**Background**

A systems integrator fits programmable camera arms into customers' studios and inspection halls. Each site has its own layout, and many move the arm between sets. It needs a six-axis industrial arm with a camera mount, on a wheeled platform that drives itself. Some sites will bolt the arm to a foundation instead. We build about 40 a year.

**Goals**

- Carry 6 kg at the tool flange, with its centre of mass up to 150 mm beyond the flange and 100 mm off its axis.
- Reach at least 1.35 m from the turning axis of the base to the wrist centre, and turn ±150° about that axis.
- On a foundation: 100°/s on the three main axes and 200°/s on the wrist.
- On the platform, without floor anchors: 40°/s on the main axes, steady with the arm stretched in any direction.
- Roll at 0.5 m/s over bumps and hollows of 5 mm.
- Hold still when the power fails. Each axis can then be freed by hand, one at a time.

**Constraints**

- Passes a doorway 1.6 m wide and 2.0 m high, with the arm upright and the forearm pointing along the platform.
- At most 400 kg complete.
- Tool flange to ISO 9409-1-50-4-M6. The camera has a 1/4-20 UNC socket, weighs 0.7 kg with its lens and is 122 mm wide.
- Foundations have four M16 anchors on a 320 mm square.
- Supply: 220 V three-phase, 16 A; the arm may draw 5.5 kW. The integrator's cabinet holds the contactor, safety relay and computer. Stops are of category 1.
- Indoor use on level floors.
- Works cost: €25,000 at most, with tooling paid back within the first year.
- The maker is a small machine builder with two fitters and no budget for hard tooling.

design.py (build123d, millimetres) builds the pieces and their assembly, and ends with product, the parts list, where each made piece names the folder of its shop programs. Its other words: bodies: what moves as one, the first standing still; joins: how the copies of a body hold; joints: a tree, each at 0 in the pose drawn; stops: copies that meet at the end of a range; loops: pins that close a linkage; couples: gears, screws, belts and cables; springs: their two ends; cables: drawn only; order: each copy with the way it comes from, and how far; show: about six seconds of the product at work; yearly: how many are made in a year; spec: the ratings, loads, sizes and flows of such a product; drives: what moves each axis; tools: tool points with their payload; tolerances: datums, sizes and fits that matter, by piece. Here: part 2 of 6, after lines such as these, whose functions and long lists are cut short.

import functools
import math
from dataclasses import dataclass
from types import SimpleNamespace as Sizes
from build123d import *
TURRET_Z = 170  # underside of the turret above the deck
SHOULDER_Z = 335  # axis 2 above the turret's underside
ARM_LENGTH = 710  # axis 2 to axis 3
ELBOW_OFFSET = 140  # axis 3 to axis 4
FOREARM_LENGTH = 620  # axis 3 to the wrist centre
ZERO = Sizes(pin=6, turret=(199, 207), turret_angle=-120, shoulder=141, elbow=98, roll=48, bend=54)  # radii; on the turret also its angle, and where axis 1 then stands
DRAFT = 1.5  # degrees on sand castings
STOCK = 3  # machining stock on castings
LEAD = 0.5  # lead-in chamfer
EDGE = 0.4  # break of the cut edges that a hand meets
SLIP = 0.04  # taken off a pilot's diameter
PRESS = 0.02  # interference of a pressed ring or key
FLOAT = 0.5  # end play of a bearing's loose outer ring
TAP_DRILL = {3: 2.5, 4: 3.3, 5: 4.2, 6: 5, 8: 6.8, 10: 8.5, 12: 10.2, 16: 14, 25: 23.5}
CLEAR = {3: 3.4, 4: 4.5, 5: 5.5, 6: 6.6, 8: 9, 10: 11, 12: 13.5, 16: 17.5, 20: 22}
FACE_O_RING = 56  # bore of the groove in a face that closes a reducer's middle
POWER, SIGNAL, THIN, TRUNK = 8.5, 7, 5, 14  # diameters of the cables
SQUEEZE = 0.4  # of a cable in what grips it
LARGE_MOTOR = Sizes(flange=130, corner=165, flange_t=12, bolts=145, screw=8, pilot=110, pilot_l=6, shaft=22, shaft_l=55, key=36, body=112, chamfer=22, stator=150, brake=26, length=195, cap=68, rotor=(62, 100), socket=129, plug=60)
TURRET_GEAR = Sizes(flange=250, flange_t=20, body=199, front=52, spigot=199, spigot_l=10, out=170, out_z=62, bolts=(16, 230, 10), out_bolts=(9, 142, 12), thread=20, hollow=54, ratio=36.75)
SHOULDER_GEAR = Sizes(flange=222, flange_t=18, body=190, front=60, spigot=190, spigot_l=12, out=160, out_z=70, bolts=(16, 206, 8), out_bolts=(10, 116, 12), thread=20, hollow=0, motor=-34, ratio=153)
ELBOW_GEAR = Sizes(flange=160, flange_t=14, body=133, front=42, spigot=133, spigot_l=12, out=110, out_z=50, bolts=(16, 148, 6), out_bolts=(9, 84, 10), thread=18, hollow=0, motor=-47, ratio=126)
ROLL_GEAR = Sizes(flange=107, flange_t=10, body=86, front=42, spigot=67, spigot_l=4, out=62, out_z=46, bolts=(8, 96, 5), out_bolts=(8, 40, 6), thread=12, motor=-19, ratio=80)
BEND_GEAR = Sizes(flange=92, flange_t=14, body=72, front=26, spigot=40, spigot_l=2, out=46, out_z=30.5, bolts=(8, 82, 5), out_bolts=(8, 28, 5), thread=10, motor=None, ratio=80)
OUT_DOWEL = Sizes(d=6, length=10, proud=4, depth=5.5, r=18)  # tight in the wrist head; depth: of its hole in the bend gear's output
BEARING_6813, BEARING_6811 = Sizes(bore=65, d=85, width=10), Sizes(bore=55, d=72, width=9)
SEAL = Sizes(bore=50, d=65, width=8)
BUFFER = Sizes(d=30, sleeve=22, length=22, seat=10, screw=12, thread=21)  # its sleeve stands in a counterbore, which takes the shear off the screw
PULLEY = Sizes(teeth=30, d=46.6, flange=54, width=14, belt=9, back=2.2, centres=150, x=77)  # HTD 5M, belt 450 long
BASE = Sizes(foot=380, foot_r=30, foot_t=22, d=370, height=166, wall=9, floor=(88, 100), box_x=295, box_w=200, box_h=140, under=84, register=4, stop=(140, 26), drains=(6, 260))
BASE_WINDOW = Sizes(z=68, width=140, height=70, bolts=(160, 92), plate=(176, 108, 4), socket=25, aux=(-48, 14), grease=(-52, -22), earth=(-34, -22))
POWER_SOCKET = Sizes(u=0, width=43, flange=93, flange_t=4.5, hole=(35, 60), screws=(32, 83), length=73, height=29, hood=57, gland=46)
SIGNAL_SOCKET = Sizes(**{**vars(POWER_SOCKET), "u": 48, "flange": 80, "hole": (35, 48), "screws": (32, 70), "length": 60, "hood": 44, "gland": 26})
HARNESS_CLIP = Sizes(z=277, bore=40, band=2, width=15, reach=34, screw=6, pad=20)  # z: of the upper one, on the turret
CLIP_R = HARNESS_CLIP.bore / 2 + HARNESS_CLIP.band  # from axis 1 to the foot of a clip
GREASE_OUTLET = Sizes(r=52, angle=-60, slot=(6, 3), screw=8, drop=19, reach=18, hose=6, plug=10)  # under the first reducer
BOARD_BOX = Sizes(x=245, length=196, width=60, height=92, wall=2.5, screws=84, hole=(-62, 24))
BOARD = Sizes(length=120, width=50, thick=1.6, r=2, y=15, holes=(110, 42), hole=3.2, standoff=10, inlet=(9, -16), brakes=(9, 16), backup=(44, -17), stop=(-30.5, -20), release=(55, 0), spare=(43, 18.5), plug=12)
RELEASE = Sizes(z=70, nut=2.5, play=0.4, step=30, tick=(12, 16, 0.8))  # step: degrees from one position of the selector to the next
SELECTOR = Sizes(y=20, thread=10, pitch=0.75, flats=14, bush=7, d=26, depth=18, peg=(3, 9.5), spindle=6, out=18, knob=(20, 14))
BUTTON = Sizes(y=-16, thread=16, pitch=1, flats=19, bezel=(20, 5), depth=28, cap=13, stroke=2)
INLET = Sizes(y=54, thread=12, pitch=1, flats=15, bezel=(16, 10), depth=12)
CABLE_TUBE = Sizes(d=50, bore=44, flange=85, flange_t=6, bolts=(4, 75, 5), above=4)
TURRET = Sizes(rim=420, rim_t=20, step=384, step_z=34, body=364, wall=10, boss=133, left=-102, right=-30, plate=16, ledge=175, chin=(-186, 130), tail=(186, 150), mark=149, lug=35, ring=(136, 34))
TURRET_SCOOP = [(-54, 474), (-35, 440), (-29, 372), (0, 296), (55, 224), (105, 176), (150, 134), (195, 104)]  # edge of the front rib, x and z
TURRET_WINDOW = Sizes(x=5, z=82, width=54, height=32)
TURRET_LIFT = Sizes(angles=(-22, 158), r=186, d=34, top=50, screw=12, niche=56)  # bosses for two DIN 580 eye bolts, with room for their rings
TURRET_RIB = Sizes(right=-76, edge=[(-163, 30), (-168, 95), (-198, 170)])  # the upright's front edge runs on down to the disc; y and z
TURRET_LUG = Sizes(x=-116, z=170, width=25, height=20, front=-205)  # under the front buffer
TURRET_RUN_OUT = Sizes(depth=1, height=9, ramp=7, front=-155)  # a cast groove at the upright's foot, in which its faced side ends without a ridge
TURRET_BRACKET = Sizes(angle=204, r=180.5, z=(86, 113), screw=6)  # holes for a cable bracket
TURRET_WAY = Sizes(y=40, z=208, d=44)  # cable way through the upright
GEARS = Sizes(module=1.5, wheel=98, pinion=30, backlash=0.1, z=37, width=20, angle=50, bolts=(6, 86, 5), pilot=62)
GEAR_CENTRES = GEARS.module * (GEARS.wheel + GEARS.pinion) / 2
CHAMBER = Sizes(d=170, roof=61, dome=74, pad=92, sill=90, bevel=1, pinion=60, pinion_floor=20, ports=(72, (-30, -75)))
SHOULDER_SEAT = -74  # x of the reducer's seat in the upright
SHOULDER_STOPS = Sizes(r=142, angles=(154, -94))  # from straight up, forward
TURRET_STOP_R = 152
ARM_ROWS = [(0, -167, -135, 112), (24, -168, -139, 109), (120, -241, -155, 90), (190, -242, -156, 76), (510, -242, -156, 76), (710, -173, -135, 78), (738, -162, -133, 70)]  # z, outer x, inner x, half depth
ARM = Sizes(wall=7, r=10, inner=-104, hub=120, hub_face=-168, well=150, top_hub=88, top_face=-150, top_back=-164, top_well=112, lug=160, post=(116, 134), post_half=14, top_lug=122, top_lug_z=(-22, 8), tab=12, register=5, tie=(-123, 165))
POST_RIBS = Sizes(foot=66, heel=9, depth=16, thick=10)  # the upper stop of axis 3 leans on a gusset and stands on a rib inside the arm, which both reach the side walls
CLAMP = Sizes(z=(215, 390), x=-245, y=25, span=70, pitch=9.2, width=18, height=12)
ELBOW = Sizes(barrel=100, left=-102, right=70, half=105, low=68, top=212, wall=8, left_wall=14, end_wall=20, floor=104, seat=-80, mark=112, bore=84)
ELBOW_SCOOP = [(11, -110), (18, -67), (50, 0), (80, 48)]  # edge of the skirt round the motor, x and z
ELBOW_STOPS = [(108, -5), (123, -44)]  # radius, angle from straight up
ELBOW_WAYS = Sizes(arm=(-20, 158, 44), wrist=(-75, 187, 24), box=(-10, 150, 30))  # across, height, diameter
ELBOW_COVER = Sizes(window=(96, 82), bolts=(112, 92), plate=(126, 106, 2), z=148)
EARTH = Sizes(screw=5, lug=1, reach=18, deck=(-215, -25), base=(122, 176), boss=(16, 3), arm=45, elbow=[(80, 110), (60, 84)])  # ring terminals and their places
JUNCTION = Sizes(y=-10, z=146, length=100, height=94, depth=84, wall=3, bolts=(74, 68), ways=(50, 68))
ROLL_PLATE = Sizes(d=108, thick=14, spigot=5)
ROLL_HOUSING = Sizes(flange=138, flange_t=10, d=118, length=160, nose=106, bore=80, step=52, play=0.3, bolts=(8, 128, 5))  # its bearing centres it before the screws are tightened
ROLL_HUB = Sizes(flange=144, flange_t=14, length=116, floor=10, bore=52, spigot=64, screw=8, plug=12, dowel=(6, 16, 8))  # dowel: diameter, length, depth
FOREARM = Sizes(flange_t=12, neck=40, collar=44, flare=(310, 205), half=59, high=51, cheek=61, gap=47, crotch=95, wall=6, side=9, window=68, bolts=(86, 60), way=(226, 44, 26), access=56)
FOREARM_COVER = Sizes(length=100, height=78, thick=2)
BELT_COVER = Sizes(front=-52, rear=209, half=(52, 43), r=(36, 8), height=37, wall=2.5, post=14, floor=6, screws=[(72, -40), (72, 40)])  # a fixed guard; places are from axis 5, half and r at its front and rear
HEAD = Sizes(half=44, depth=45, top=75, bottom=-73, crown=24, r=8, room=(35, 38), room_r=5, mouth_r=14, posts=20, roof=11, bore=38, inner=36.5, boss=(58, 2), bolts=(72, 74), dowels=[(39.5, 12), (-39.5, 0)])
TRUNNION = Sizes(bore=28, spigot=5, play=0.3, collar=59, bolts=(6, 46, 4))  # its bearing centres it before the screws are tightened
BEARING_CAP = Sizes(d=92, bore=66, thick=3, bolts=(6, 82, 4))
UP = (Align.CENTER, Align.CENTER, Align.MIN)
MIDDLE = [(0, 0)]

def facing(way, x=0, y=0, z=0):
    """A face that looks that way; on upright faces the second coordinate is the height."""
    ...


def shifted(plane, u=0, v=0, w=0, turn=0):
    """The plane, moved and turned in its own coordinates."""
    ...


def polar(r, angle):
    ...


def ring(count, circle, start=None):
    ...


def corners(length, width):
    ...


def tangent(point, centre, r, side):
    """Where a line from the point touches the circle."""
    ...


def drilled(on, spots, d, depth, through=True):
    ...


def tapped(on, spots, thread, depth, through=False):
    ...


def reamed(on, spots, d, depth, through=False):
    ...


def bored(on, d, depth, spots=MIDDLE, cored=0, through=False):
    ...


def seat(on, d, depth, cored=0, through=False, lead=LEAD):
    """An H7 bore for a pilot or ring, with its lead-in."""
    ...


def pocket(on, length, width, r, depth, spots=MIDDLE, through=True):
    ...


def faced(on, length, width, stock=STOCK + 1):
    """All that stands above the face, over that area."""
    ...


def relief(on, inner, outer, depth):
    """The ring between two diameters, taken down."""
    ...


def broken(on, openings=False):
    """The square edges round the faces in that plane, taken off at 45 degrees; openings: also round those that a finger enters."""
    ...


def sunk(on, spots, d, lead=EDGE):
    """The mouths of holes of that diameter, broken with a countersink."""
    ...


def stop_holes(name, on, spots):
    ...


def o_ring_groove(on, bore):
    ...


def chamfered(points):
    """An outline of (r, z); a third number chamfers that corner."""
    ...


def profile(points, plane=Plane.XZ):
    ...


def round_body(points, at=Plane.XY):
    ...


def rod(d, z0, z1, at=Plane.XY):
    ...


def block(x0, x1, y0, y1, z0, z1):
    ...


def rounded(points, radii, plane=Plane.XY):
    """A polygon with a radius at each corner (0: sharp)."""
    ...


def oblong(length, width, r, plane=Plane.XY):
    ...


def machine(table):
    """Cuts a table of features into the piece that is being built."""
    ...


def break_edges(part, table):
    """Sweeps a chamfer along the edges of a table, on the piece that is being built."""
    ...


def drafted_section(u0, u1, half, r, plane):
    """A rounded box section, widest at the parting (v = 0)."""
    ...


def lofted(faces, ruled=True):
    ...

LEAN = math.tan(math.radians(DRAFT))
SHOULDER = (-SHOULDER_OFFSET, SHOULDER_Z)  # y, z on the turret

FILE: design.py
PINION_AT = polar(GEAR_CENTRES, GEARS.angle)
MOTOR_1_FACE = Plane((*PINION_AT, CHAMBER.pad), (*polar(1, GEARS.angle), 0), (0, 0, 1))
MOTOR_2_X = SHOULDER_SEAT - SHOULDER_GEAR.motor
SHOULDER_FLOOR = SHOULDER_SEAT + SHOULDER_GEAR.spigot_l + 2
MOTOR_BOLTS = ring(4, LARGE_MOTOR.bolts)
MOTOR_RECESS = LARGE_MOTOR.corner + 9
MOTOR_O_RING = LARGE_MOTOR.pilot + 8
TURRET_CASE_BOLTS = [p for k, p in enumerate(ring(*TURRET_GEAR.bolts[:2], -GEARS.angle)) if k % 8]  # none under the pinion
ROOF_SEAL_Z = CHAMBER.roof + BEARING_6813.width + 2
STOP_BOSS = BUFFER.seat + BUFFER.thread + 12  # metal behind a buffer
CLIP_PAD = facing("+X", -CLIP_R, -HARNESS_CLIP.reach, HARNESS_CLIP.z)  # behind the shoulder's motor


def from_upright(r, angle, side=1):
    """A spot on a face that looks left, by its angle forward from straight up."""
    return side * polar(r, 90 - angle)[0], polar(r, 90 - angle)[1]


TURRET_CUTS = {
    "underside": faced(shifted(facing("-Z"), turn=90), TURRET.rim + 10, TURRET.rim + 10),
    "case seat": seat(facing("-Z"), TURRET_GEAR.spigot, TURRET_GEAR.spigot_l + 2, cored=CHAMBER.d - 4, lead=1),
    "roof": bored(facing("-Z", z=CHAMBER.roof - STOCK), BEARING_6813.d + 16, STOCK, cored=40),
    "bearing seat": seat(facing("-Z", z=CHAMBER.roof), BEARING_6813.d, BEARING_6813.width + FLOAT, cored=40),
    "bearing relief": bored(facing("-Z", z=CHAMBER.roof + BEARING_6813.width + FLOAT), BEARING_6813.d - 6, 2 - FLOAT, cored=40),
    "seal seat": seat(facing("-Z", z=ROOF_SEAL_Z), SEAL.d, SEAL.width, cored=40),
    "cable tube way": bored(facing("-Z", z=ROOF_SEAL_Z + SEAL.width), CABLE_TUBE.d + 4, CHAMBER.pad + STOCK - ROOF_SEAL_Z - SEAL.width, cored=40, through=True),
    "case screws": tapped(facing("-Z"), TURRET_CASE_BOLTS, 10, 22),
    **stop_holes("stop", facing("-Z"), [(0, TURRET_STOP_R)]),
    "zero pin of axis 1": reamed(facing("-Z"), [polar(ZERO.turret[0], -ZERO.turret[1])], ZERO.pin, TURRET.rim_t + 2, True),
    "motor pad": bored(MOTOR_1_FACE.offset(STOCK), LARGE_MOTOR.corner + 3, STOCK),
    "motor 1 seat": seat(MOTOR_1_FACE, LARGE_MOTOR.pilot, LARGE_MOTOR.pilot_l + 1),
    "pinion room": bored(MOTOR_1_FACE.offset(-LARGE_MOTOR.pilot_l - 1), CHAMBER.pinion, CHAMBER.pad - LARGE_MOTOR.pilot_l - 1 - CHAMBER.pinion_floor),
    "motor 1 groove": o_ring_groove(MOTOR_1_FACE, MOTOR_O_RING),
    "motor 1 screws": tapped(MOTOR_1_FACE, MOTOR_BOLTS, LARGE_MOTOR.screw, 16),
    "grease ports": tapped(facing("+Z", z=CHAMBER.dome), [polar(CHAMBER.ports[0], angle) for angle in CHAMBER.ports[1]], 8, CHAMBER.dome - CHAMBER.roof, True),  # inlet and vent; the outlet is under the reducer
    "upright": faced(facing("-X", TURRET.left, -60, TURRET.ledge + 165), 480, 316),
    "flange room": bored(facing("-X", TURRET.left, *SHOULDER), SHOULDER_GEAR.flange + 4, SHOULDER_SEAT - TURRET.left, cored=SHOULDER_GEAR.flange - 6),
    "shoulder seat face": bored(facing("-X", SHOULDER_SEAT - STOCK, *SHOULDER), SHOULDER_GEAR.flange - 5, STOCK, cored=SHOULDER_GEAR.spigot - 10),
    "shoulder seat": seat(facing("-X", SHOULDER_SEAT, *SHOULDER), SHOULDER_GEAR.spigot, SHOULDER_GEAR.spigot_l + 2, cored=LARGE_MOTOR.pilot - 10, lead=1),
    "shoulder screws": tapped(facing("-X", SHOULDER_SEAT, *SHOULDER), ring(*SHOULDER_GEAR.bolts[:2]), 8, 20),
    "fixture holes": drilled(facing("-X", SHOULDER_SEAT, *SHOULDER), ring(*SHOULDER_GEAR.bolts[:2])[::2], TAP_DRILL[8], TURRET.right - SHOULDER_SEAT),
    **stop_holes("shoulder stops", facing("-X", TURRET.left, *SHOULDER), [from_upright(SHOULDER_STOPS.r, a) for a in SHOULDER_STOPS.angles]),
    "zero pin of axis 2": reamed(facing("-X", TURRET.left, *SHOULDER), [(0, ZERO.shoulder)], ZERO.pin, TURRET.lug - STOCK, True),
    "cable way": bored(facing("-X", TURRET.left, TURRET_WAY.y, TURRET_WAY.z), TURRET_WAY.d, TURRET.plate + 1, through=True),
    "motor 2 face": bored(facing("+X", MOTOR_2_X + STOCK + 1, *SHOULDER), LARGE_MOTOR.corner + 3, STOCK + 1, cored=LARGE_MOTOR.pilot - 10),
    "motor 2 seat": seat(facing("-X", SHOULDER_FLOOR, *SHOULDER), LARGE_MOTOR.pilot, MOTOR_2_X + STOCK - SHOULDER_FLOOR, cored=LARGE_MOTOR.pilot - 10, through=True),
    "motor 2 lead-in": seat(facing("+X", MOTOR_2_X, *SHOULDER), LARGE_MOTOR.pilot, 1, cored=LARGE_MOTOR.pilot),
    "motor 2 groove": o_ring_groove(facing("+X", MOTOR_2_X, *SHOULDER), MOTOR_O_RING),
    "motor 2 screws": tapped(facing("+X", MOTOR_2_X, *SHOULDER), MOTOR_BOLTS, LARGE_MOTOR.screw, 12),  # blind: the grease lies behind them
    "shoulder drain": tapped(facing("+X", MOTOR_2_X, *SHOULDER), [(0, -LARGE_MOTOR.flange / 2 - 13)], 8, MOTOR_2_X - SHOULDER_FLOOR, True),
    "harness clip pad": bored(CLIP_PAD.offset(STOCK), HARNESS_CLIP.pad + 4, STOCK),
    "harness clip screw": tapped(CLIP_PAD, MIDDLE, HARNESS_CLIP.screw, 12),
}
TURRET_EDGES = {"rim": broken(facing("-Z")), "edge of the upright": broken(facing("-X", TURRET.left))}
LIFT_SPOTS = [polar(TURRET_LIFT.r, angle) for angle in TURRET_LIFT.angles]
BRACKET_WALL, BRACKET_SPOTS = Plane(Rot(0, 0, TURRET_BRACKET.angle) * facing("+X", TURRET_BRACKET.r).location), [(0, z) for z in TURRET_BRACKET.z]
SLOPE_LEAD = 3 * EDGE  # of a countersink in a cast face that leans


def motor_side(u, v):
    """The upright's right side, at that spot of its left."""
    edge = Edge.make_spline([Vector(*point) for point in TURRET_SCOOP])
    x = min(TURRET.right, round(edge.intersect(Plane.XZ.offset(-SHOULDER_Z - v))[0].X, 1))
    return shifted(facing("+X", x, SHOULDER[0] - u, SHOULDER_Z + v), turn=180)


TURRET_HOLES = {
    "lifting eyes": tapped(facing("+Z", z=TURRET_LIFT.top), LIFT_SPOTS, TURRET_LIFT.screw, 22),
    "cable bracket": tapped(BRACKET_WALL, BRACKET_SPOTS, TURRET_BRACKET.screw, TURRET.wall + 4, True),
    "mouths of the lifting eyes": sunk(facing("+Z", z=TURRET_LIFT.top), LIFT_SPOTS, TURRET_LIFT.screw),
    "mouths of the cable bracket": sunk(BRACKET_WALL, BRACKET_SPOTS, TURRET_BRACKET.screw, SLOPE_LEAD),
    "mouth of the zero pin of axis 1": sunk(facing("+Z", z=TURRET.rim_t + 1), [polar(*ZERO.turret)], ZERO.pin),
    "mouth of the zero pin of axis 2": sunk(facing("+X", TURRET.left - STOCK + TURRET.lug, *SHOULDER), [(0, ZERO.shoulder)], ZERO.pin),
    **{f"mouth of fixture hole {k + 1}": sunk(motor_side(*spot), MIDDLE, TAP_DRILL[8], SLOPE_LEAD) for k, spot in enumerate(TURRET_CUTS["fixture holes"].spots)},
}


def turret_tub(wall, top):
    """The round body, which leans forward and grows square toward the shoulder."""
    wires = []
    for k in range(13):
        z = 10 + (top - 10) * k / 12
        t = min(max((z - 95) / 230, 0), 1)
        blend, half = t * t * (3 - 2 * t), TURRET.body / 2 - wall - z * LEAN
        front, power = half + 150 * blend, 2 + 2.5 * blend
        back = [Vector(*polar(half, a), z) for a in range(90, 180, 15)]
        nose = [Vector(half * math.copysign(abs(c) ** (2 / power), c), -front * abs(s) ** (2 / power), z) for c, s in (polar(1, a) for a in (180, 191, 205, 222, 243, 270, 297, 318, 335, 349, 360))]
        wires.append(Wire([Edge.make_spline([*back, *nose, *[Vector(*polar(half, a), z) for a in range(15, 90, 15)]], periodic=True)]))
    return Solid.make_loft(wires)


def turret_side_view(wall):
    """Round over the shoulder, sloping down to the body at front and back."""
    r, chin, tail = TURRET.boss - wall, (TURRET.chin[0] + wall, TURRET.chin[1] + wall / 3), (TURRET.tail[0], TURRET.tail[1] - 1.4 * wall)
    front, back = tangent(chin, SHOULDER, r, -1), tangent(tail, SHOULDER, r, 1)
    with BuildSketch(facing("+X", x=-TURRET.rim)) as view:
        with BuildLine():
            Polyline(front, chin, (chin[0] - 4, 0), (tail[0] + 10, 0), tail, back)
            ThreePointArc(back, (SHOULDER[0], SHOULDER[1] + r), front)
        make_face()
    return Solid.extrude(view.sketch.face(), (2 * TURRET.rim, 0, 0))


def scoop(points, top, right):
    """All that lies right of a curve in the front view."""
    with BuildSketch(Plane.XZ.offset(-400)) as view:
        with BuildLine():
            Spline(*points)
            Polyline(points[-1], (right, points[-1][1]), (right, top), (points[0][0], top), points[0])
        make_face()
    return Solid.extrude(view.sketch.face(), (0, -800, 0))


@functools.cache
def turret_skin():
    rim, step = TURRET.rim / 2, TURRET.step / 2
    with BuildPart() as turret:
        add(turret_tub(0, SHOULDER_Z + TURRET.boss + 10))
        add(turret_side_view(0), mode=Mode.INTERSECT)
        add(scoop(TURRET_SCOOP, 600, 300), mode=Mode.SUBTRACT)
        eyes = [Rot(0, 0, angle) * Pos(TURRET_LIFT.r, 0) for angle in TURRET_LIFT.angles]
        add([eye * rod(TURRET_LIFT.niche, TURRET_LIFT.top - 2, TURRET.ledge + 10) for eye in eyes], mode=Mode.SUBTRACT)
        add([eye * Solid.make_cone(TURRET_LIFT.d / 2 + 1, TURRET_LIFT.d / 2, TURRET_LIFT.top - 14, Plane.XY.offset(14)) for eye in eyes])
        left = TURRET.left - STOCK
        extrude(rounded([(left, TURRET.ledge), (left, 600), (-300, 600), (-300, TURRET.ledge)], (4, 0, 0, 0), Plane.XZ), 400, both=True, mode=Mode.SUBTRACT)
        floor, top = TURRET.left + TURRET_RUN_OUT.depth, TURRET.ledge + TURRET_RUN_OUT.height
        run_out = [(left - 10, TURRET.ledge), (floor, TURRET.ledge), (floor, top), (left, top + TURRET_RUN_OUT.ramp), (left - 10, top + TURRET_RUN_OUT.ramp)]
        extrude(rounded(run_out, (0, 4, 4, 0, 0), Plane.XZ.offset(-TURRET_RUN_OUT.front)), 400, dir=(0, 1, 0), mode=Mode.SUBTRACT)
        disc = [(0, -STOCK), (rim, -STOCK), (rim - 1, TURRET.rim_t), (step + 1, TURRET.rim_t + 2), (step, TURRET.step_z), (step - 18, TURRET.step_z + 14), (0, TURRET.step_z + 14)]
        revolve(rounded(disc, (0, 0, 4, 4, 4, 0, 0), Plane.XZ), Axis.Z)
        extrude(oblong(TURRET.lug, 22, 4, Plane((left + TURRET.lug / 2, SHOULDER[0], SHOULDER_Z + TURRET.boss - 4))), TURRET.mark - TURRET.boss + 4)  # lug for the zero pin
        (_, foot), *_, (_, crest) = TURRET_RIB.edge
        extrude(rounded([(-120, foot), *TURRET_RIB.edge, (-120, crest)], (0, 0, 60, 0, 0), facing("+X", left + 1)), TURRET_RIB.right - left - 1, dir=(1, 0, 0))
        extrude(oblong(TURRET_LUG.width, TURRET_LUG.height, 3, facing("+Y", TURRET_LUG.x, TURRET_LUG.front, TURRET_LUG.z)), 45)
    return turret.part


@functools.cache
def turret_cores():
    """The room in the body, the gear chamber and the shoulder's bore."""
    axis = facing("+X", 0, *SHOULDER)
    with BuildPart() as room:
        add(turret_tub(TURRET.wall, SHOULDER_Z + 40))
        add(turret_side_view(TURRET.wall), mode=Mode.INTERSECT)
        extrude(oblong(2 * MOTOR_RECESS, MOTOR_RECESS, MOTOR_RECESS, shifted(MOTOR_1_FACE, MOTOR_RECESS / 2, 0, CHAMBER.sill - CHAMBER.pad)), 320)  # the first motor's bay; its sill lies below the faced pad
        add(round_body([(0, 50), (MOTOR_RECESS / 2 - 2, 50), (MOTOR_RECESS / 2 + 16, 100), (MOTOR_RECESS / 2 + 16, 320), (0, 320)], MOTOR_1_FACE))  # it widens upward
        add(block(-300, 300, -400, 400, 0, TURRET.rim_t), mode=Mode.SUBTRACT)
        add(block(-300, TURRET.left + TURRET.plate, -400, 400, TURRET.ledge - TURRET.wall - 2, 600), mode=Mode.SUBTRACT)
        add(block(TURRET.left + 2, TURRET.left + TURRET.plate - 2, -400, 400, 0, TURRET.ledge) - rod(96, -200, 0, facing("+X", z=100)), mode=Mode.SUBTRACT)
        add(rod(2 * TURRET.boss + 6, -200, TURRET.right, axis), mode=Mode.SUBTRACT)
        for angle in SHOULDER_STOPS.angles:
            add(rod(BUFFER.d, -200, TURRET.left + STOP_BOSS, shifted(axis, *from_upright(SHOULDER_STOPS.r, angle, -1))), mode=Mode.SUBTRACT)
        add(rod(HARNESS_CLIP.pad, -200, STOCK, CLIP_PAD), mode=Mode.SUBTRACT)
        add(block(-BUFFER.d / 2, BUFFER.d / 2, -TURRET.rim / 2, 10 - TURRET.ring[0], 0, STOP_BOSS), mode=Mode.SUBTRACT)
        add([Pos(*spot) * rod(TURRET_LIFT.niche + 2 * TURRET.wall, 0, TURRET.ledge + 10) for spot in LIFT_SPOTS], mode=Mode.SUBTRACT)
        dome = CHAMBER.d / 2 + 12
        boss = [(0, 0), (TURRET.ring[0], 0), (TURRET.ring[0] - 2, TURRET.ring[1]), (dome + 2, TURRET.ring[1]), (dome, CHAMBER.dome), (54, CHAMBER.dome), (52, CHAMBER.pad + STOCK), (0, CHAMBER.pad + STOCK)]
        revolve(rounded(boss, (0, 0, 4, 5, 8, 4, 0, 0), Plane.XZ), Axis.Z, mode=Mode.SUBTRACT)
        add(rod(CHAMBER.pinion + 22, -CHAMBER.pad, 0, MOTOR_1_FACE), mode=Mode.SUBTRACT)
        pad = oblong(LARGE_MOTOR.flange + 4, LARGE_MOTOR.flange + 4, 25, MOTOR_1_FACE.offset(-CHAMBER.bevel))
        extrude(pad, CHAMBER.bevel - 26, mode=Mode.SUBTRACT)
        extrude(pad, CHAMBER.bevel + STOCK, taper=45, mode=Mode.SUBTRACT)  # the faced pad ends on a cast bevel
        extrude(oblong(TURRET_WINDOW.width, TURRET_WINDOW.height, 4, facing("-Y", TURRET_WINDOW.x, -160, TURRET_WINDOW.z)), 50)
    under = CHAMBER.roof - STOCK
    chamber = round_body([(0, -40), (CHAMBER.d / 2 + 2, -40), (CHAMBER.d / 2, under + 4, 4), (BEARING_6813.d / 2 + 6, under + 4), (BEARING_6813.d / 2 + 4, under), (22, under), (22, CHAMBER.pad + 10), (0, CHAMBER.pad + 10)])
    flange, spigot, pilot = SHOULDER_GEAR.flange / 2 - 1, SHOULDER_GEAR.spigot / 2 - STOCK, LARGE_MOTOR.pilot / 2 - STOCK
    step, wall, face = SHOULDER_SEAT - STOCK, SHOULDER_SEAT + SHOULDER_GEAR.spigot_l - 1, MOTOR_2_X + STOCK
    bore = round_body([(0, -140), (flange, -140), (flange, step), (spigot, step), (spigot, wall), (pilot, wall), (pilot, face), (MOTOR_RECESS / 2, face), (MOTOR_RECESS / 2 + 1, TURRET.right + 10), (0, TURRET.right + 10)], axis)
    return room.part, chamber, bore


def make_turret():
    with BuildPart() as turret:
        add(turret_skin())
        for core in turret_cores():
            add(core, mode=Mode.SUBTRACT)
        machine(TURRET_CUTS | TURRET_HOLES)
        break_edges(turret.part, TURRET_EDGES)
    return turret.part


# ================================================================ lower arm
SHOULDER_OUT = SHOULDER_SEAT - SHOULDER_GEAR.out_z  # x of the two carriers' faces
ELBOW_OUT = ELBOW.seat - ELBOW_GEAR.out_z
CLAMP_SPOTS = [(-CLAMP.y + side * CLAMP.span / 2, z) for z in CLAMP.z for side in (-1, 1)]
STOP_LUG = (-160, -113)  # x of the lug that stops axis 2
HUB_RIM = Plane((ARM.tie[0], *polar(ARM.hub, ARM.tie[1])), (1, 0, 0), (0, *polar(1, ARM.tie[1])))
ARM_CUTS = {
    "shoulder face": faced(facing("+X", ARM.inner), 2 * ARM.hub + 10, 2 * ARM.hub + 10, STOCK + 3),
    "shoulder floor": bored(facing("+X", SHOULDER_OUT + ARM.register + STOCK), SHOULDER_GEAR.body + 2, STOCK),
    "shoulder register": seat(facing("+X", SHOULDER_OUT + ARM.register), SHOULDER_GEAR.out, ARM.register),
    "shoulder groove": o_ring_groove(facing("+X", SHOULDER_OUT), FACE_O_RING),
    "elbow face": faced(facing("+X", ARM.inner, 0, ARM_LENGTH - 20), 2 * ARM.top_lug + 10, 2 * ARM.top_lug, STOCK + 3),
    "elbow floor": bored(facing("+X", ELBOW_OUT + ARM.register + STOCK, 0, ARM_LENGTH), ELBOW_GEAR.body + 2, STOCK),
    "elbow register": seat(facing("+X", ELBOW_OUT + ARM.register, 0, ARM_LENGTH), ELBOW_GEAR.out, ARM.register),
    "elbow groove": o_ring_groove(facing("+X", ELBOW_OUT, 0, ARM_LENGTH), FACE_O_RING),
    "shoulder well": bored(facing("-X", ARM.hub_face - STOCK - 1), ARM.well - 6, STOCK + 1),
    "shoulder screws": drilled(facing("-X", ARM.hub_face), ring(*SHOULDER_GEAR.out_bolts[:2]), CLEAR[12], SHOULDER_OUT - ARM.hub_face),
    "shoulder grease plug": tapped(facing("-X", ARM.hub_face), MIDDLE, 10, SHOULDER_OUT - ARM.hub_face, True),
    "elbow well": bored(facing("-X", ARM.top_face - STOCK - 1, 0, ARM_LENGTH), ARM.top_well - 6, STOCK + 1),
    "elbow screws": drilled(facing("-X", ARM.top_face, 0, ARM_LENGTH), ring(*ELBOW_GEAR.out_bolts[:2]), CLEAR[10], ELBOW_OUT - ARM.top_face),
    "elbow grease plug": tapped(facing("-X", ARM.top_face, 0, ARM_LENGTH), MIDDLE, 10, ELBOW_OUT - ARM.top_face, True),
    **{f"clamp pad {k + 1}": faced(facing("-X", CLAMP.x, 0, z), 160, 30) for k, z in enumerate(CLAMP.z)},
    "clamp screws": tapped(facing("-X", CLAMP.x), CLAMP_SPOTS, 5, 14, True),
    "earth screw": tapped(facing("-X", CLAMP.x), [(EARTH.arm, CLAMP.z[1])], EARTH.screw, 14, True),
    "tie hole": tapped(HUB_RIM, MIDDLE, 6, 10),
    "zero pin of axis 2": reamed(facing("+X", STOP_LUG[1]), [(0, ZERO.shoulder)], ZERO.pin, STOP_LUG[1] - STOP_LUG[0] + ARM.wall, True),
    "zero pin of axis 3": reamed(facing("+X", ARM.inner), [(0, ARM_LENGTH - ZERO.elbow)], ZERO.pin, ARM.tab, True),
}
ARM_EDGES = {"edges of the hubs and the post": broken(facing("+X", ARM.inner)), "edges of the clamp pads": broken(facing("-X", CLAMP.x))}


def arm_hub(r, back, z, cone):
    """A hub, with draft on both faces from the parting at y = 0."""
    with BuildPart() as hub:
        revolve(rounded([(0, back - 5), (r - cone, back - 5), (r, back - 5 + 1.25 * cone), (r, ARM.inner + 10), (0, ARM.inner + 10)], (0, 0, 8, 0, 0), Plane((0, 0, z), (0, 0, 1), (0, 1, 0))), Axis((0, 0, z), (1, 0, 0)))
        extrude(drafted_section(back, ARM.inner + STOCK + 2, r + 5, 0, Plane.XY.offset(z)), r + 5, both=True, mode=Mode.INTERSECT)
    return hub.part


@functools.cache
def arm_hubs():
    return arm_hub(ARM.hub, ARM.hub_face - STOCK, 0, 9), arm_hub(ARM.top_hub, ARM.top_back, ARM_LENGTH, 28)


def arm_lug(x0, x1, z0, z1, y0, y1):
    """A lug that tapers along y from y0."""
    return Solid.extrude_taper(oblong(x1 - x0, z1 - z0, 3, Plane(((x0 + x1) / 2, y0, (z0 + z1) / 2), (1, 0, 0), (0, math.copysign(1, y1 - y0), 0))), (0, y1 - y0, 0), DRAFT)


POST_Z, POST_ROOT = ARM_LENGTH - sum(ARM.post) / 2, -149  # the upper stop of axis 3, and x of the arm's skin there

def post_rib(outline, thick):
    """A rib across the arm at the upper stop of axis 3, with draft from the parting; its outline is in x and y."""
    half, reach = thick / 2, 100
    with BuildPart() as rib:
        extrude(outline, half, both=True)
        extrude(profile([(-reach, reach * LEAN - half), (0, -half), (reach, reach * LEAN - half), (reach, half - reach * LEAN), (0, half), (-reach, half - reach * LEAN)], facing("+X", z=POST_Z)), -300, mode=Mode.INTERSECT)
    return rib.part


def arm_post():
    """The buffer meets it from behind."""
    half, top, sunk, heel = ARM.post_half, ARM.inner + STOCK, POST_ROOT - 4, POST_RIBS.heel
    outline = [(sunk, -POST_RIBS.foot), (POST_ROOT, -POST_RIBS.foot), (top, -half), (top + half * LEAN, 0), (top, half), (POST_ROOT + heel, half), (POST_ROOT - 1, POST_RIBS.foot), (sunk, POST_RIBS.foot)]
    return post_rib(rounded(outline, (0, 0, 6, 0, 0, 4, 0, 0), Plane.XY.offset(POST_Z)), ARM.post[1] - ARM.post[0])


@functools.cache
def arm_skin():
    with BuildPart() as arm:
        add(lofted([drafted_section(x0, x1, half, ARM.r, Plane.XY.offset(z)) for z, x0, x1, half in ARM_ROWS]))
        add(list(arm_hubs()))
        for side in (-1, 1):
            add(arm_lug(*STOP_LUG, ARM.hub - 15, ARM.lug, 0, side * 12))
            add(arm_lug(ARM.inner - ARM.tab, ARM.inner + STOCK, ARM_LENGTH - ZERO.elbow - 8, ARM_LENGTH - ARM.top_hub + 4, 0, side * 10))  # tab for the zero pin
            for z in CLAMP.z:
                add(arm_lug(CLAMP.x - STOCK, -230, z - 13, z + 13, 0, side * 68))
        add(arm_lug(-146, -110, *[ARM_LENGTH + z for z in ARM.top_lug_z], -ARM.top_hub + 20, -ARM.top_lug))  # lower stop of axis 3
        add(arm_post())
    return arm.part


@functools.cache
def arm_cores():
    """The hollow with its two screw wells, and the rooms for the two reducers."""
    wall = ARM.wall
    rows = [(50, -178, -150, 60), (120, -241 + wall + 2, -155 - wall, 90 - wall), *[(z, x0 + wall, x1 - wall, half - wall) for z, x0, x1, half in ARM_ROWS[3:5]], (668, -180, -147, 44)]
    top = facing("+X", z=ARM_LENGTH)
    with BuildPart() as room:
        add(lofted([drafted_section(x0, x1, half, ARM.r - 5, Plane.XY.offset(z)) for z, x0, x1, half in rows]))
        add([rod(2 * ARM.hub - 20, ARM.hub_face - STOCK, 0, facing("+X")), rod(2 * ARM.top_hub - 14, ARM.top_face - STOCK, 0, top)], mode=Mode.SUBTRACT)
        add([rod(ARM.well, -280, ARM.hub_face - STOCK - 0.5, facing("+X")), rod(ARM.top_well, -230, ARM.top_face - STOCK - 0.5, top)])
        crest = POST_ROOT - wall - POST_RIBS.depth
        add(post_rib(profile([(POST_ROOT, -POST_RIBS.foot), (POST_ROOT, POST_RIBS.foot), (crest + 2, POST_RIBS.foot), (crest, 0), (crest + 2, -POST_RIBS.foot)], Plane.XY.offset(POST_Z)), POST_RIBS.thick), mode=Mode.SUBTRACT)
    floor = ARM.register + STOCK
    return room.part, rod(SHOULDER_GEAR.body + 8, SHOULDER_OUT + floor, -60, facing("+X")), rod(ELBOW_GEAR.body + 8, ELBOW_OUT + floor, -60, top)


def make_lower_arm():
    with BuildPart() as arm:
        add(arm_skin())
        for core in arm_cores():
            add(core, mode=Mode.SUBTRACT)
        machine(ARM_CUTS)
        break_edges(arm.part, ARM_EDGES)
    return arm.part


# ================================================================ elbow housing
MOTOR_3_X = ELBOW.seat - ELBOW_GEAR.motor
ROLL_FACE = facing("-Y", y=-ELBOW.half, z=ELBOW_OFFSET)
COVER_FACE = facing("+Y", y=ELBOW.half, z=ELBOW_COVER.z)
JUNCTION_FACE = facing("+X", ELBOW.right, JUNCTION.y, JUNCTION.z)
ELBOW_DRAIN = facing("+Y", MOTOR_3_X - 23, ELBOW.barrel - 1)  # into the room between reducer and motor
ELBOW_CUTS = {
    "left face": faced(facing("-X", ELBOW.left, 0, 50), 2 * ELBOW.half + 20, ELBOW.top + ELBOW.mark + 20),
    "flange room": bored(facing("-X", ELBOW.left), ELBOW_GEAR.flange + 4, ELBOW.seat - ELBOW.left, cored=ELBOW_GEAR.spigot - 10),
    "case seat": seat(facing("-X", ELBOW.seat), ELBOW_GEAR.spigot, ELBOW_GEAR.spigot_l + 2, cored=ELBOW_GEAR.spigot - 16, lead=1),
    "case screws": tapped(facing("-X", ELBOW.seat), ring(*ELBOW_GEAR.bolts[:2]), 6, 14),
    **stop_holes("stops", facing("-X", ELBOW.left), [from_upright(r, a) for r, a in ELBOW_STOPS]),
    "zero pin": reamed(facing("-X", ELBOW.left), [(0, -ZERO.elbow)], ZERO.pin, 8),
    "motor face": bored(facing("+X", MOTOR_3_X + STOCK + 1), LARGE_MOTOR.corner + 3, STOCK + 1, cored=LARGE_MOTOR.pilot - 10),
    "motor seat": seat(facing("-X", MOTOR_3_X - 15), LARGE_MOTOR.pilot, 15 + STOCK, cored=LARGE_MOTOR.pilot - 10, through=True),
    "motor lead-in": seat(facing("+X", MOTOR_3_X), LARGE_MOTOR.pilot, 1, cored=LARGE_MOTOR.pilot),
    "motor groove": o_ring_groove(facing("+X", MOTOR_3_X), MOTOR_O_RING),
    "motor screws": tapped(facing("+X", MOTOR_3_X), MOTOR_BOLTS, LARGE_MOTOR.screw, 16),
    "box cable way": bored(facing("+X", ELBOW.right, *ELBOW_WAYS.box[:2]), ELBOW_WAYS.box[2], ELBOW.wall + 1, through=True),
    "junction box screws": tapped(JUNCTION_FACE, corners(*JUNCTION.bolts), 4, ELBOW.wall + 1, True),
    "front face": faced(facing("-Y", -16, -ELBOW.half, 130), 200, 190),
    "roll bore": seat(ROLL_FACE, ELBOW.bore, ELBOW.end_wall + 2, cored=ELBOW.bore - 10),
    "wrist cable way": bored(facing("-Y", ELBOW_WAYS.wrist[0], -ELBOW.half, ELBOW_WAYS.wrist[1]), ELBOW_WAYS.wrist[2], ELBOW.end_wall + 4, through=True),
    "roll gear screws": tapped(ROLL_FACE, ring(*ROLL_GEAR.bolts[:2]), 5, 13),
    "roll housing screws": tapped(ROLL_FACE, ring(*ROLL_HOUSING.bolts[:2]), 5, 12),
    "rear face": faced(facing("+Y", -16, ELBOW.half, 120), 200, 210),
    "cover screws": tapped(COVER_FACE, corners(*ELBOW_COVER.bolts), 4, 10),
    "earth screws": tapped(facing("+Y", y=ELBOW.half), EARTH.elbow, EARTH.screw, 9),
    "drain seat": bored(ELBOW_DRAIN.offset(4), 12, 4),
    "drain": drilled(ELBOW_DRAIN, MIDDLE, TAP_DRILL[8], 42),
    "drain plug": tapped(ELBOW_DRAIN, MIDDLE, 8, 12),
}
ELBOW_EDGES = {"edge of the left face": broken(facing("-X", ELBOW.left))}


@functools.cache
def elbow_skin():
    half, r = ELBOW.half + STOCK + 0.5, ELBOW.barrel + 1
    front, back = tangent((-half, ELBOW.low), (0, 0), r, 1), tangent((half, ELBOW.low), (0, 0), r, -1)
    with BuildPart() as elbow:
        with BuildSketch(facing("+X")) as view:
            with BuildLine():
                Polyline(front, (-half, ELBOW.low), (-half, ELBOW.top), (half, ELBOW.top), (half, ELBOW.low), back)
                ThreePointArc(back, (0, -r), front)
            make_face()
            fillet(view.vertices().group_by(Axis.Y)[-1], 14)
        side = view.sketch.face()
        extrude(side, ELBOW.right, taper=1)
        fillet(elbow.faces().sort_by(Axis.X)[-1].edges(), 4)
        add(Solid.extrude_taper(-side, (ELBOW.left - STOCK, 0, 0), 1))
        add(scoop(ELBOW_SCOOP, -150, 200), mode=Mode.SUBTRACT)
        extrude(oblong(16, 24, 3, facing("-X", ELBOW.left + 16, 0, -ELBOW.mark + 12)), 18, taper=DRAFT)  # lug for the zero pin
    return elbow.part


@functools.cache
def elbow_cores():
    """The roll motor's room with its two mouths, and the bore of axis 3."""
    x0, x1, z0, z1 = ELBOW.left + ELBOW.left_wall, ELBOW.right - ELBOW.wall, ELBOW.floor, ELBOW.top - ELBOW.wall - 1
    with BuildPart() as room:
        add(block(x0, x1, ELBOW.end_wall - ELBOW.half, ELBOW.half - ELBOW.end_wall + 4, z0, z1))
        fillet(room.edges(), 5)
        r, angle = ELBOW_STOPS[0]
        add(rod(28, 0, STOP_BOSS, facing("+X", ELBOW.left, *from_upright(r, angle, -1))), mode=Mode.SUBTRACT)
        add(rod(ELBOW.bore - 2 * STOCK, -30, 40, ROLL_FACE))
        extrude(oblong(*ELBOW_COVER.window, 12, COVER_FACE.offset(-30)), 70)
    flange, spigot, pilot = ELBOW_GEAR.flange / 2 - 1, ELBOW_GEAR.spigot / 2 - STOCK, LARGE_MOTOR.pilot / 2 - STOCK
    step, face = ELBOW.seat - STOCK, MOTOR_3_X + STOCK
    bore = round_body([(0, -140), (flange, -140), (flange, step), (spigot, step), (spigot - 3, MOTOR_3_X - 15), (pilot, MOTOR_3_X - 15), (pilot, face), (MOTOR_RECESS / 2, face), (MOTOR_RECESS / 2 + 3, ELBOW.right + 30), (0, ELBOW.right + 30)], facing("+X"))
    return room.part, bore


def make_elbow_housing():
    with BuildPart() as elbow:
        add(elbow_skin())
        for core in elbow_cores():
            add(core, mode=Mode.SUBTRACT)
        machine(ELBOW_CUTS)
        break_edges(elbow.part, ELBOW_EDGES)
    return elbow.part


# ================================================================ forearm
ROLL_SEAT = ELBOW.half + ROLL_PLATE.thick  # ahead of axis 3
ROLL_OUT = ROLL_SEAT + ROLL_GEAR.out_z
FOREARM_END = FOREARM_LENGTH - ROLL_OUT - ROLL_HUB.length  # its flange, behind the wrist centre
RIGHT_CHEEK, LEFT_CHEEK = facing("+X", FOREARM.half), facing("-X", -FOREARM.half)
RIGHT_WINDOW, LEFT_WINDOW = facing("+X", FOREARM.half, PULLEY.centres), facing("-X", -FOREARM.half, PULLEY.centres)
CHEEK_T = FOREARM.half - FOREARM.gap
CROTCH = facing("-Y", y=FOREARM.crotch)
# The wrist comes off as one: its six screws go in from the forearm's side, above and below, where a straight driver passes over the flare
FLANGE_R = ROLL_HOUSING.bolts[1] / 2
FOREARM_BOLTS = [polar(FLANGE_R, side + k * 180 / ROLL_HOUSING.bolts[0]) for side in (90, -90) for k in (-1, 0, 1)]
FOREARM_FLANGE = facing("+Y", y=FOREARM_END)
FOREARM_CUTS = {
    "right side": faced(facing("+X", FOREARM.half, 83), 306, 2 * FOREARM.cheek + 10, 17),  # with the stub of the gate
    "bend gear seat": seat(RIGHT_CHEEK, BEND_GEAR.body, CHEEK_T + 1, through=True),
    "bend gear screws": tapped(RIGHT_CHEEK, ring(*BEND_GEAR.bolts[:2]), 5, CHEEK_T + 1, True),
    "motor plate screws": tapped(RIGHT_WINDOW, corners(*FOREARM.bolts), 5, FOREARM.side + 3, True),
    "belt cover screws": tapped(RIGHT_CHEEK, BELT_COVER.screws, 4, CHEEK_T + 1, True),
    "left side": faced(facing("-X", -FOREARM.half, 83), 306, 2 * FOREARM.cheek + 10),
    "bearing shoulder": bored(LEFT_CHEEK, BEARING_6811.d - 5, CHEEK_T + 1, through=True),
    "bearing seat": seat(LEFT_CHEEK, BEARING_6811.d, BEARING_6811.width + 2 * FLOAT, cored=BEARING_6811.d - 5),
    "bearing cap screws": tapped(LEFT_CHEEK, ring(*BEARING_CAP.bolts[:2]), 4, CHEEK_T + 1, True),
    "zero pin": reamed(LEFT_CHEEK, [(-ZERO.bend, 0)], ZERO.pin, CHEEK_T + 1, True),
    "cover screws": tapped(LEFT_WINDOW, corners(*FOREARM.bolts), 4, FOREARM.side + 3, True),
    "cable way": pocket(facing("-X", -FOREARM.half - STOCK, FOREARM.way[0]), *FOREARM.way[1:], FOREARM.way[2] / 2, 24),
    "flange": faced(FOREARM_FLANGE, ROLL_HUB.flange + 10, ROLL_HUB.flange + 10, STOCK + 2),
    "seat of the flange screws": relief(facing("-Y", y=FOREARM_END - FOREARM.flange_t - STOCK - 2), 2 * FOREARM.collar, ROLL_HUB.flange + 4, STOCK + 2),
    "register": seat(FOREARM_FLANGE, ROLL_HUB.spigot, 6, cored=54),
    "flange screws": drilled(FOREARM_FLANGE, FOREARM_BOLTS, CLEAR[ROLL_HUB.screw], FOREARM.flange_t),
    "flange dowel": reamed(FOREARM_FLANGE, [(-FLANGE_R, 0)], ROLL_HUB.dowel[0] + 0.1, FOREARM.flange_t, True),  # a slip fit
    "way for the zero pin of axis 4": drilled(FOREARM_FLANGE, [(0, ZERO.roll)], CLEAR[ZERO.pin], FOREARM.flange_t),
}
FOREARM_EDGES = {
    "edge of the right cheek": broken(RIGHT_CHEEK), "edges of the left cheek": broken(LEFT_CHEEK),
    "rear rim of the flange": broken(FOREARM_FLANGE), "front rim of the flange": broken(facing("-Y", y=FOREARM_END - FOREARM.flange_t)),
}


def forearm_sections(wall, side):
    """From the round neck through the flare to the box that holds the wrist motor."""
    out, (start, end) = [], FOREARM.flare
    for k in range(7):
        t = k / 6
        blend = t * t * (3 - 2 * t)
        mix = lambda a, b: a + (b - a) * blend
        half = mix(FOREARM.neck - wall, FOREARM.half + STOCK - side)
        out.append(drafted_section(-half, half, mix(FOREARM.neck, FOREARM.high) - wall, mix(FOREARM.neck - 3, 13) - wall, facing("+Y", y=start + (end - start) * t)))
    return out


@functools.cache
def forearm_skin():
    half, flare = FOREARM.half + STOCK, forearm_sections(0, 0)
    with BuildPart() as forearm:
        add(lofted(flare, ruled=False))
        extrude(flare[0], FOREARM_END - FOREARM.flare[0] - 5, dir=(0, 1, 0))
        add(lofted([flare[-1], *[drafted_section(-half, half, FOREARM.cheek + 1, 4, facing("+Y", y=y)) for y in (0, -FOREARM.cheek - 2)]]))
        add(block(-100, 100, -100, 10, -100, 100) - rod(2 * FOREARM.cheek, -100, 100, facing("+X")) - block(-100, 100, 0, 20, -FOREARM.cheek, FOREARM.cheek), mode=Mode.SUBTRACT)
        for way in (1, -1):  # the gap of the fork, with draft
            add(Solid.extrude_taper(oblong(2 * FOREARM.gap, 2 * FOREARM.crotch + 40, 8, Plane((0, -20, 0), (1, 0, 0), (0, 0, way))), (0, 0, way * 70), -1), mode=Mode.SUBTRACT)
        with BuildPart():
            add(rod(ROLL_HUB.flange, -FOREARM.flange_t - STOCK - 5, STOCK + 5, FOREARM_FLANGE))
            extrude(drafted_section(FOREARM_END - FOREARM.flange_t - STOCK - 1, FOREARM_END + STOCK + 1, ROLL_HUB.flange / 2 + 2, 0, facing("+X")), ROLL_HUB.flange, both=True, mode=Mode.INTERSECT)
        # a cone leads from the neck to the collar under the flange, which so has no square edge
        add(Solid.make_cone(FOREARM.collar - 8, FOREARM.collar + 4, 12, FOREARM_FLANGE.offset(-FOREARM.flange_t - STOCK - 9.5)))
    return forearm.part


@functools.cache
def forearm_cores():
    flare = forearm_sections(FOREARM.wall, FOREARM.side + STOCK)
    with BuildPart() as room:
        add(lofted(flare, ruled=False))
        extrude(flare[0], FOREARM_END - FOREARM.flare[0] - FOREARM.flange_t - STOCK, dir=(0, 1, 0))
        extrude(flare[-1], FOREARM.flare[1] - FOREARM.crotch - FOREARM.wall - 2, dir=(0, -1, 0))
        add(rod(ROLL_HUB.spigot - 2 * STOCK, -FOREARM.flange_t - 10, 40, FOREARM_FLANGE))
        add(rod(FOREARM.access, -20, 20, CROTCH))  # the core's front print
        extrude(oblong(FOREARM.window + 6, FOREARM.window + 6, 8, facing("+X", y=PULLEY.centres)), FOREARM.half + 30, both=True)
    return (room.part,)


def make_forearm():
    with BuildPart() as forearm:
        add(forearm_skin())
        add(forearm_cores()[0], mode=Mode.SUBTRACT)
        machine(FOREARM_CUTS)
        break_edges(forearm.part, FOREARM_EDGES)
    return forearm.part


# ================================================================ wrist head
BEND_OUT = FOREARM.half + BEND_GEAR.flange_t - BEND_GEAR.out_z  # x of the strain wave gear's output
HEAD_MOUTH, HEAD_BOSS = facing("-Z", z=HEAD.bottom), facing("+X", HEAD.half + HEAD.boss[1])
HEAD_CUTS = {
    "boss": faced(HEAD_BOSS, 2 * HEAD.depth + 10, 2 * HEAD.top + 14),
    "right side": relief(HEAD_BOSS, HEAD.boss[0], 2 * HEAD.top + 30, HEAD.boss[1]),
    "output register": seat(HEAD_BOSS, BEND_GEAR.out, HEAD_BOSS.origin.X - BEND_OUT),
    "output screws": drilled(facing("+X", BEND_OUT), ring(*BEND_GEAR.out_bolts[:2]), CLEAR[5], BEND_OUT - HEAD.room[0] + 1),
    "output dowel": reamed(facing("+X", BEND_OUT), [(0, OUT_DOWEL.r)], OUT_DOWEL.d, BEND_OUT - HEAD.room[0] + 1, True),
    "left side": faced(facing("-X", -HEAD.half), 2 * HEAD.depth + 10, 2 * HEAD.top + 14),
    "trunnion bore": seat(facing("-X", -HEAD.half), HEAD.bore, HEAD.half - HEAD.room[0] + 1, through=True),
    "seat of the output screws": bored(facing("-X", HEAD.room[0] - 1), HEAD.bore - 0.6, HEAD.inner - HEAD.room[0] + 1),
    "trunnion screws": tapped(facing("-X", -HEAD.half), ring(*TRUNNION.bolts[:2], 0), 4, HEAD.half - HEAD.room[0] + 4, True),
    "zero pin": reamed(facing("-X", -HEAD.half), [(0, ZERO.bend)], ZERO.pin, 5),
    "mouth": faced(HEAD_MOUTH, 2 * HEAD.half + 10, 2 * HEAD.depth + 10),
    "end plate screws": tapped(HEAD_MOUTH, corners(*HEAD.bolts), 5, 13),
    "dowels": reamed(HEAD_MOUTH, HEAD.dowels, 4.1, 7),  # a slip fit; the pins are tight in the end plate
}


@functools.cache
def head_skin():
    view = [(-HEAD.depth, HEAD.bottom - STOCK), (HEAD.depth, HEAD.bottom - STOCK), (HEAD.depth, HEAD.top), (-HEAD.depth, HEAD.top)]
    with BuildPart() as head:
        for way in ("+X", "-X"):
            extrude(rounded(view, (0, 0, HEAD.crown, HEAD.crown), facing(way)), HEAD.half + 2, taper=1)
        ends = head.faces().filter_by(Axis.X).edges()
        fillet([edge for edge in ends if edge.center().Z > HEAD.bottom], HEAD.r)
        add(Solid.make_cone(HEAD.boss[0] / 2 + 2, HEAD.boss[0] / 2 + 1.5, 3, HEAD_BOSS.offset(-1)))
    return head.part


@functools.cache
def head_cores():
    """The room follows the skin into its corners, but for four posts at the mouth that take the end plate's screws."""
    (half, depth), low, top, crown = HEAD.room, HEAD.bottom + HEAD.posts, HEAD.top - HEAD.roof, HEAD.crown - HEAD.roof
    with BuildPart() as room:
        extrude(rounded([(-depth, low), (depth, low), (depth, top), (-depth, top)], (0, 0, crown, crown), facing("+X")), half, both=True)
        fillet([edge for edge in room.faces().filter_by(Axis.X).edges() if edge.center().Z > low + 1], HEAD.room_r)
        extrude(oblong(2 * half, 2 * depth, HEAD.mouth_r, Plane.XY.offset(low)), -HEAD.posts - 70)
    return (room.part,)


def make_wrist_head():
    with BuildPart() as head:
        add(head_skin())
        add(head_cores()[0], mode=Mode.SUBTRACT)
        machine(HEAD_CUTS)
    return head.part


# ================================================================ plates, covers and boxes
def plate(length, width, thick, r, holes):
    """A laser-cut plate; holes: (spots, diameter)."""
    with BuildPart() as part:
        with BuildSketch():
            RectangleRounded(length, width, r)
            for spots, d in holes:
                with Locations(*spots):
                    Circle(d / 2, mode=Mode.SUBTRACT)
        extrude(amount=thick)
    return part.part


SOCKETS, PLATE_FACE = (POWER_SOCKET, SIGNAL_SOCKET), facing("+Z", z=BASE_WINDOW.plate[2])
CONNECTOR_PLATE_CUTS = {
    name: tapped(PLATE_FACE, spots, size, BASE_WINDOW.plate[2], True) for name, spots, size in (
        ("round socket", [BASE_WINDOW.aux], BASE_WINDOW.socket), ("socket screws", [(s.u + u, v) for s in SOCKETS for u, v in corners(*s.screws)], 4),
        ("grease outlet", [BASE_WINDOW.grease], GREASE_OUTLET.plug), ("earth screw", [BASE_WINDOW.earth], EARTH.screw),
    )
}


def connector_blank():
    with BuildPart() as blank:
        add(plate(*BASE_WINDOW.plate, 6, [(corners(*BASE_WINDOW.bolts), CLEAR[5])]))
        for s in SOCKETS:
            extrude(oblong(*s.hole, 2, Plane((s.u, 0, 0))), BASE_WINDOW.plate[2], mode=Mode.SUBTRACT)
    return blank.part


def make_connector_plate():
    with BuildPart() as part:
        add(connector_blank())
        machine(CONNECTOR_PLATE_CUTS)
    return part.part


GROMMET_AT = (-ELBOW_WAYS.arm[0], ELBOW_WAYS.arm[1] - ELBOW_COVER.z)


def make_elbow_cover():
    return plate(*ELBOW_COVER.plate, 7, [(corners(*ELBOW_COVER.bolts), CLEAR[4]), ([GROMMET_AT], ELBOW_WAYS.arm[2])])


def make_forearm_cover():
    return plate(FOREARM_COVER.length, FOREARM_COVER.height, FOREARM_COVER.thick, 7, [(corners(*FOREARM.bolts), CLEAR[4])])


def belt_cover_outline(side):
    """Round the bend gear's flange and the motor plate, with room for the plate to slide."""
    (wide, narrow), (front_r, rear_r) = BELT_COVER.half, BELT_COVER.r
    front, rear = BELT_COVER.front + side, BELT_COVER.rear - side
    points = [(front, side - wide), (rear, side - narrow), (rear, narrow - side), (front, wide - side)]
    return rounded(points, (front_r - side, rear_r - side, rear_r - side, front_r - side))


def make_belt_cover():
    height, wall, floor = BELT_COVER.height, BELT_COVER.wall, BELT_COVER.floor
    with BuildPart() as cover:
        extrude(belt_cover_outline(0), height, dir=(0, 0, 1))
        fillet(cover.edges().group_by(Axis.Z)[-1], 2)
        extrude(belt_cover_outline(wall), height - wall, dir=(0, 0, 1), mode=Mode.SUBTRACT)
        add([Pos(*spot) * rod(BELT_COVER.post, 0, height - wall + 0.5) for spot in BELT_COVER.screws])  # screw wells
        machine({
            "wells": bored(facing("+Z", z=height), 9, height - floor, BELT_COVER.screws),
            "screws": drilled(facing("+Z", z=floor), BELT_COVER.screws, CLEAR[4], floor),
        })
    return cover.part


def make_bearing_cap():
    with BuildPart() as cap:
        with BuildSketch():
            Circle(BEARING_CAP.d / 2)
            Circle(BEARING_CAP.bore / 2, mode=Mode.SUBTRACT)
            with Locations(*ring(*BEARING_CAP.bolts[:2])):
                Circle(CLEAR[4] / 2, mode=Mode.SUBTRACT)
        extrude(amount=BEARING_CAP.thick)
    return cap.part


def make_brake_board():
    return plate(BOARD.length, BOARD.width, BOARD.thick, BOARD.r, [(corners(*BOARD.holes), BOARD.hole)])


BOX_REAR = facing("+X", BOARD_BOX.width / 2, z=RELEASE.z)
CONTROLS = (SELECTOR, BUTTON, INLET)


def make_board_box():
    wall, screws = BOARD_BOX.wall, [(0, -BOARD_BOX.screws), (0, BOARD_BOX.screws)]
    with BuildPart() as box:
        extrude(oblong(BOARD_BOX.width, BOARD_BOX.length, 4), BOARD_BOX.height)
        extrude(oblong(BOARD_BOX.width - 2 * wall, BOARD_BOX.length - 2 * wall, 2), BOARD_BOX.height - wall, mode=Mode.SUBTRACT)
        with Locations(*[(0, y + math.copysign(3, y)) for _, y in screws]):
            Box(12, 18, BOARD_BOX.height, align=UP)
        machine({"screws": drilled(facing("+Z", z=BOARD_BOX.height), screws, CLEAR[4], BOARD_BOX.height)})
        machine({f"control {k + 1}": drilled(BOX_REAR, [(c.y, 0)], c.thread + RELEASE.play, wall) for k, c in enumerate(CONTROLS)})
        machine({"selector's peg": drilled(BOX_REAR, [(SELECTOR.y, -SELECTOR.peg[1])], SELECTOR.peg[0] + RELEASE.play, wall)})
        inner, outer, width = RELEASE.tick
        with Locations(shifted(BOX_REAR, SELECTOR.y)), PolarLocations((inner + outer) / 2, 7, 0, 7 * RELEASE.step):  # the selector's ticks: off, and the six axes
            Box(outer - inner, width, width, mode=Mode.SUBTRACT)
    return box.part


JUNCTION_FLOOR = 6


def make_junction_box():
    wall = JUNCTION.wall
    with BuildPart() as box:
        extrude(oblong(JUNCTION.length, JUNCTION.height, 8), JUNCTION.depth)
        fillet(box.edges().group_by(Axis.Z)[-1], 7)
        with BuildPart(mode=Mode.SUBTRACT) as room:
            extrude(oblong(JUNCTION.length - 2 * wall, JUNCTION.height - 2 * wall, 5), JUNCTION.depth - wall)
            fillet(room.edges().group_by(Axis.Z)[-1], 4)
        for u, v in corners(*JUNCTION.bolts):  # screw wells
            extrude(oblong(19, 19, 5, Plane((u + math.copysign(2, u), v + math.copysign(2, v), 0))), JUNCTION.depth - wall + 0.5)
        machine({
            "wells": bored(facing("+Z", z=JUNCTION.depth), 9, JUNCTION.depth - JUNCTION_FLOOR, corners(*JUNCTION.bolts)),
            "screws": drilled(facing("+Z", z=JUNCTION_FLOOR), corners(*JUNCTION.bolts), CLEAR[4], JUNCTION_FLOOR),
            "power lead": drilled(facing("+X", x=JUNCTION.length / 2), [(-14, JUNCTION.ways[0])], 12, wall),
            "encoder lead": drilled(facing("-Y", y=-JUNCTION.height / 2), [(4, JUNCTION.ways[1])], 12, wall),
        })
    return box.part


CLAMP_LANES = [((k - 2.5) * CLAMP.pitch, SIGNAL if k % 2 else POWER) for k in range(6)]  # place, cable


def make_cable_clamp():  # its grooves are shallower than the cables are thick
    with BuildPart() as clamp:
        extrude(oblong(CLAMP.span + 14, CLAMP.width, 4), CLAMP.height)
        with BuildSketch(Plane.XZ):
            for side, d in CLAMP_LANES:
                with Locations((-side, 0)):
                    SlotOverall(2 * (d - SQUEEZE), d, rotation=90)
        extrude(amount=CLAMP.width, both=True, mode=Mode.SUBTRACT)
        machine({"screws": drilled(facing("+Z", z=CLAMP.height), [(-CLAMP.span / 2, 0), (CLAMP.span / 2, 0)], CLEAR[5], CLAMP.height)})
    return clamp.part


# ================================================================ turned pieces of axis 1
def turned(outline, table=None):
    with BuildPart() as part:
        revolve(profile(chamfered(outline)), Axis.Z)
        machine(table or {})
    return part.part


TUBE_R, TUBE_TOP = (CABLE_TUBE.d - SLIP) / 2, TURRET_Z - BASE.under + CHAMBER.pad + CABLE_TUBE.above
CABLE_TUBE_OUTLINE = [(CABLE_TUBE.bore / 2, -CABLE_TUBE.flange_t, 1), (CABLE_TUBE.flange / 2, -CABLE_TUBE.flange_t, LEAD), (CABLE_TUBE.flange / 2, 0), (TUBE_R, 0), (TUBE_R, TUBE_TOP, 1), (CABLE_TUBE.bore / 2, TUBE_TOP, 1)]
CABLE_TUBE_HOLES = {"screws": drilled(facing("-Z", z=-CABLE_TUBE.flange_t), ring(*CABLE_TUBE.bolts[:2]), CLEAR[5], CABLE_TUBE.flange_t)}


def make_cable_tube():
    return turned(CABLE_TUBE_OUTLINE, CABLE_TUBE_HOLES)


def tip_radius(teeth):
    return GEARS.module * (teeth + 2) / 2


JOURNAL_65, JOURNAL_55 = (BEARING_6813.bore + PRESS) / 2, (BEARING_6811.bore + PRESS) / 2  # radii under the inner rings, which go on warm
GEAR_SHOULDER = CHAMBER.roof - GEARS.z  # above the centre gear's underside
GEAR_TOP, GEAR_REGISTER, GEAR_COUNTERBORE = GEAR_SHOULDER + BEARING_6813.width, 5, 6
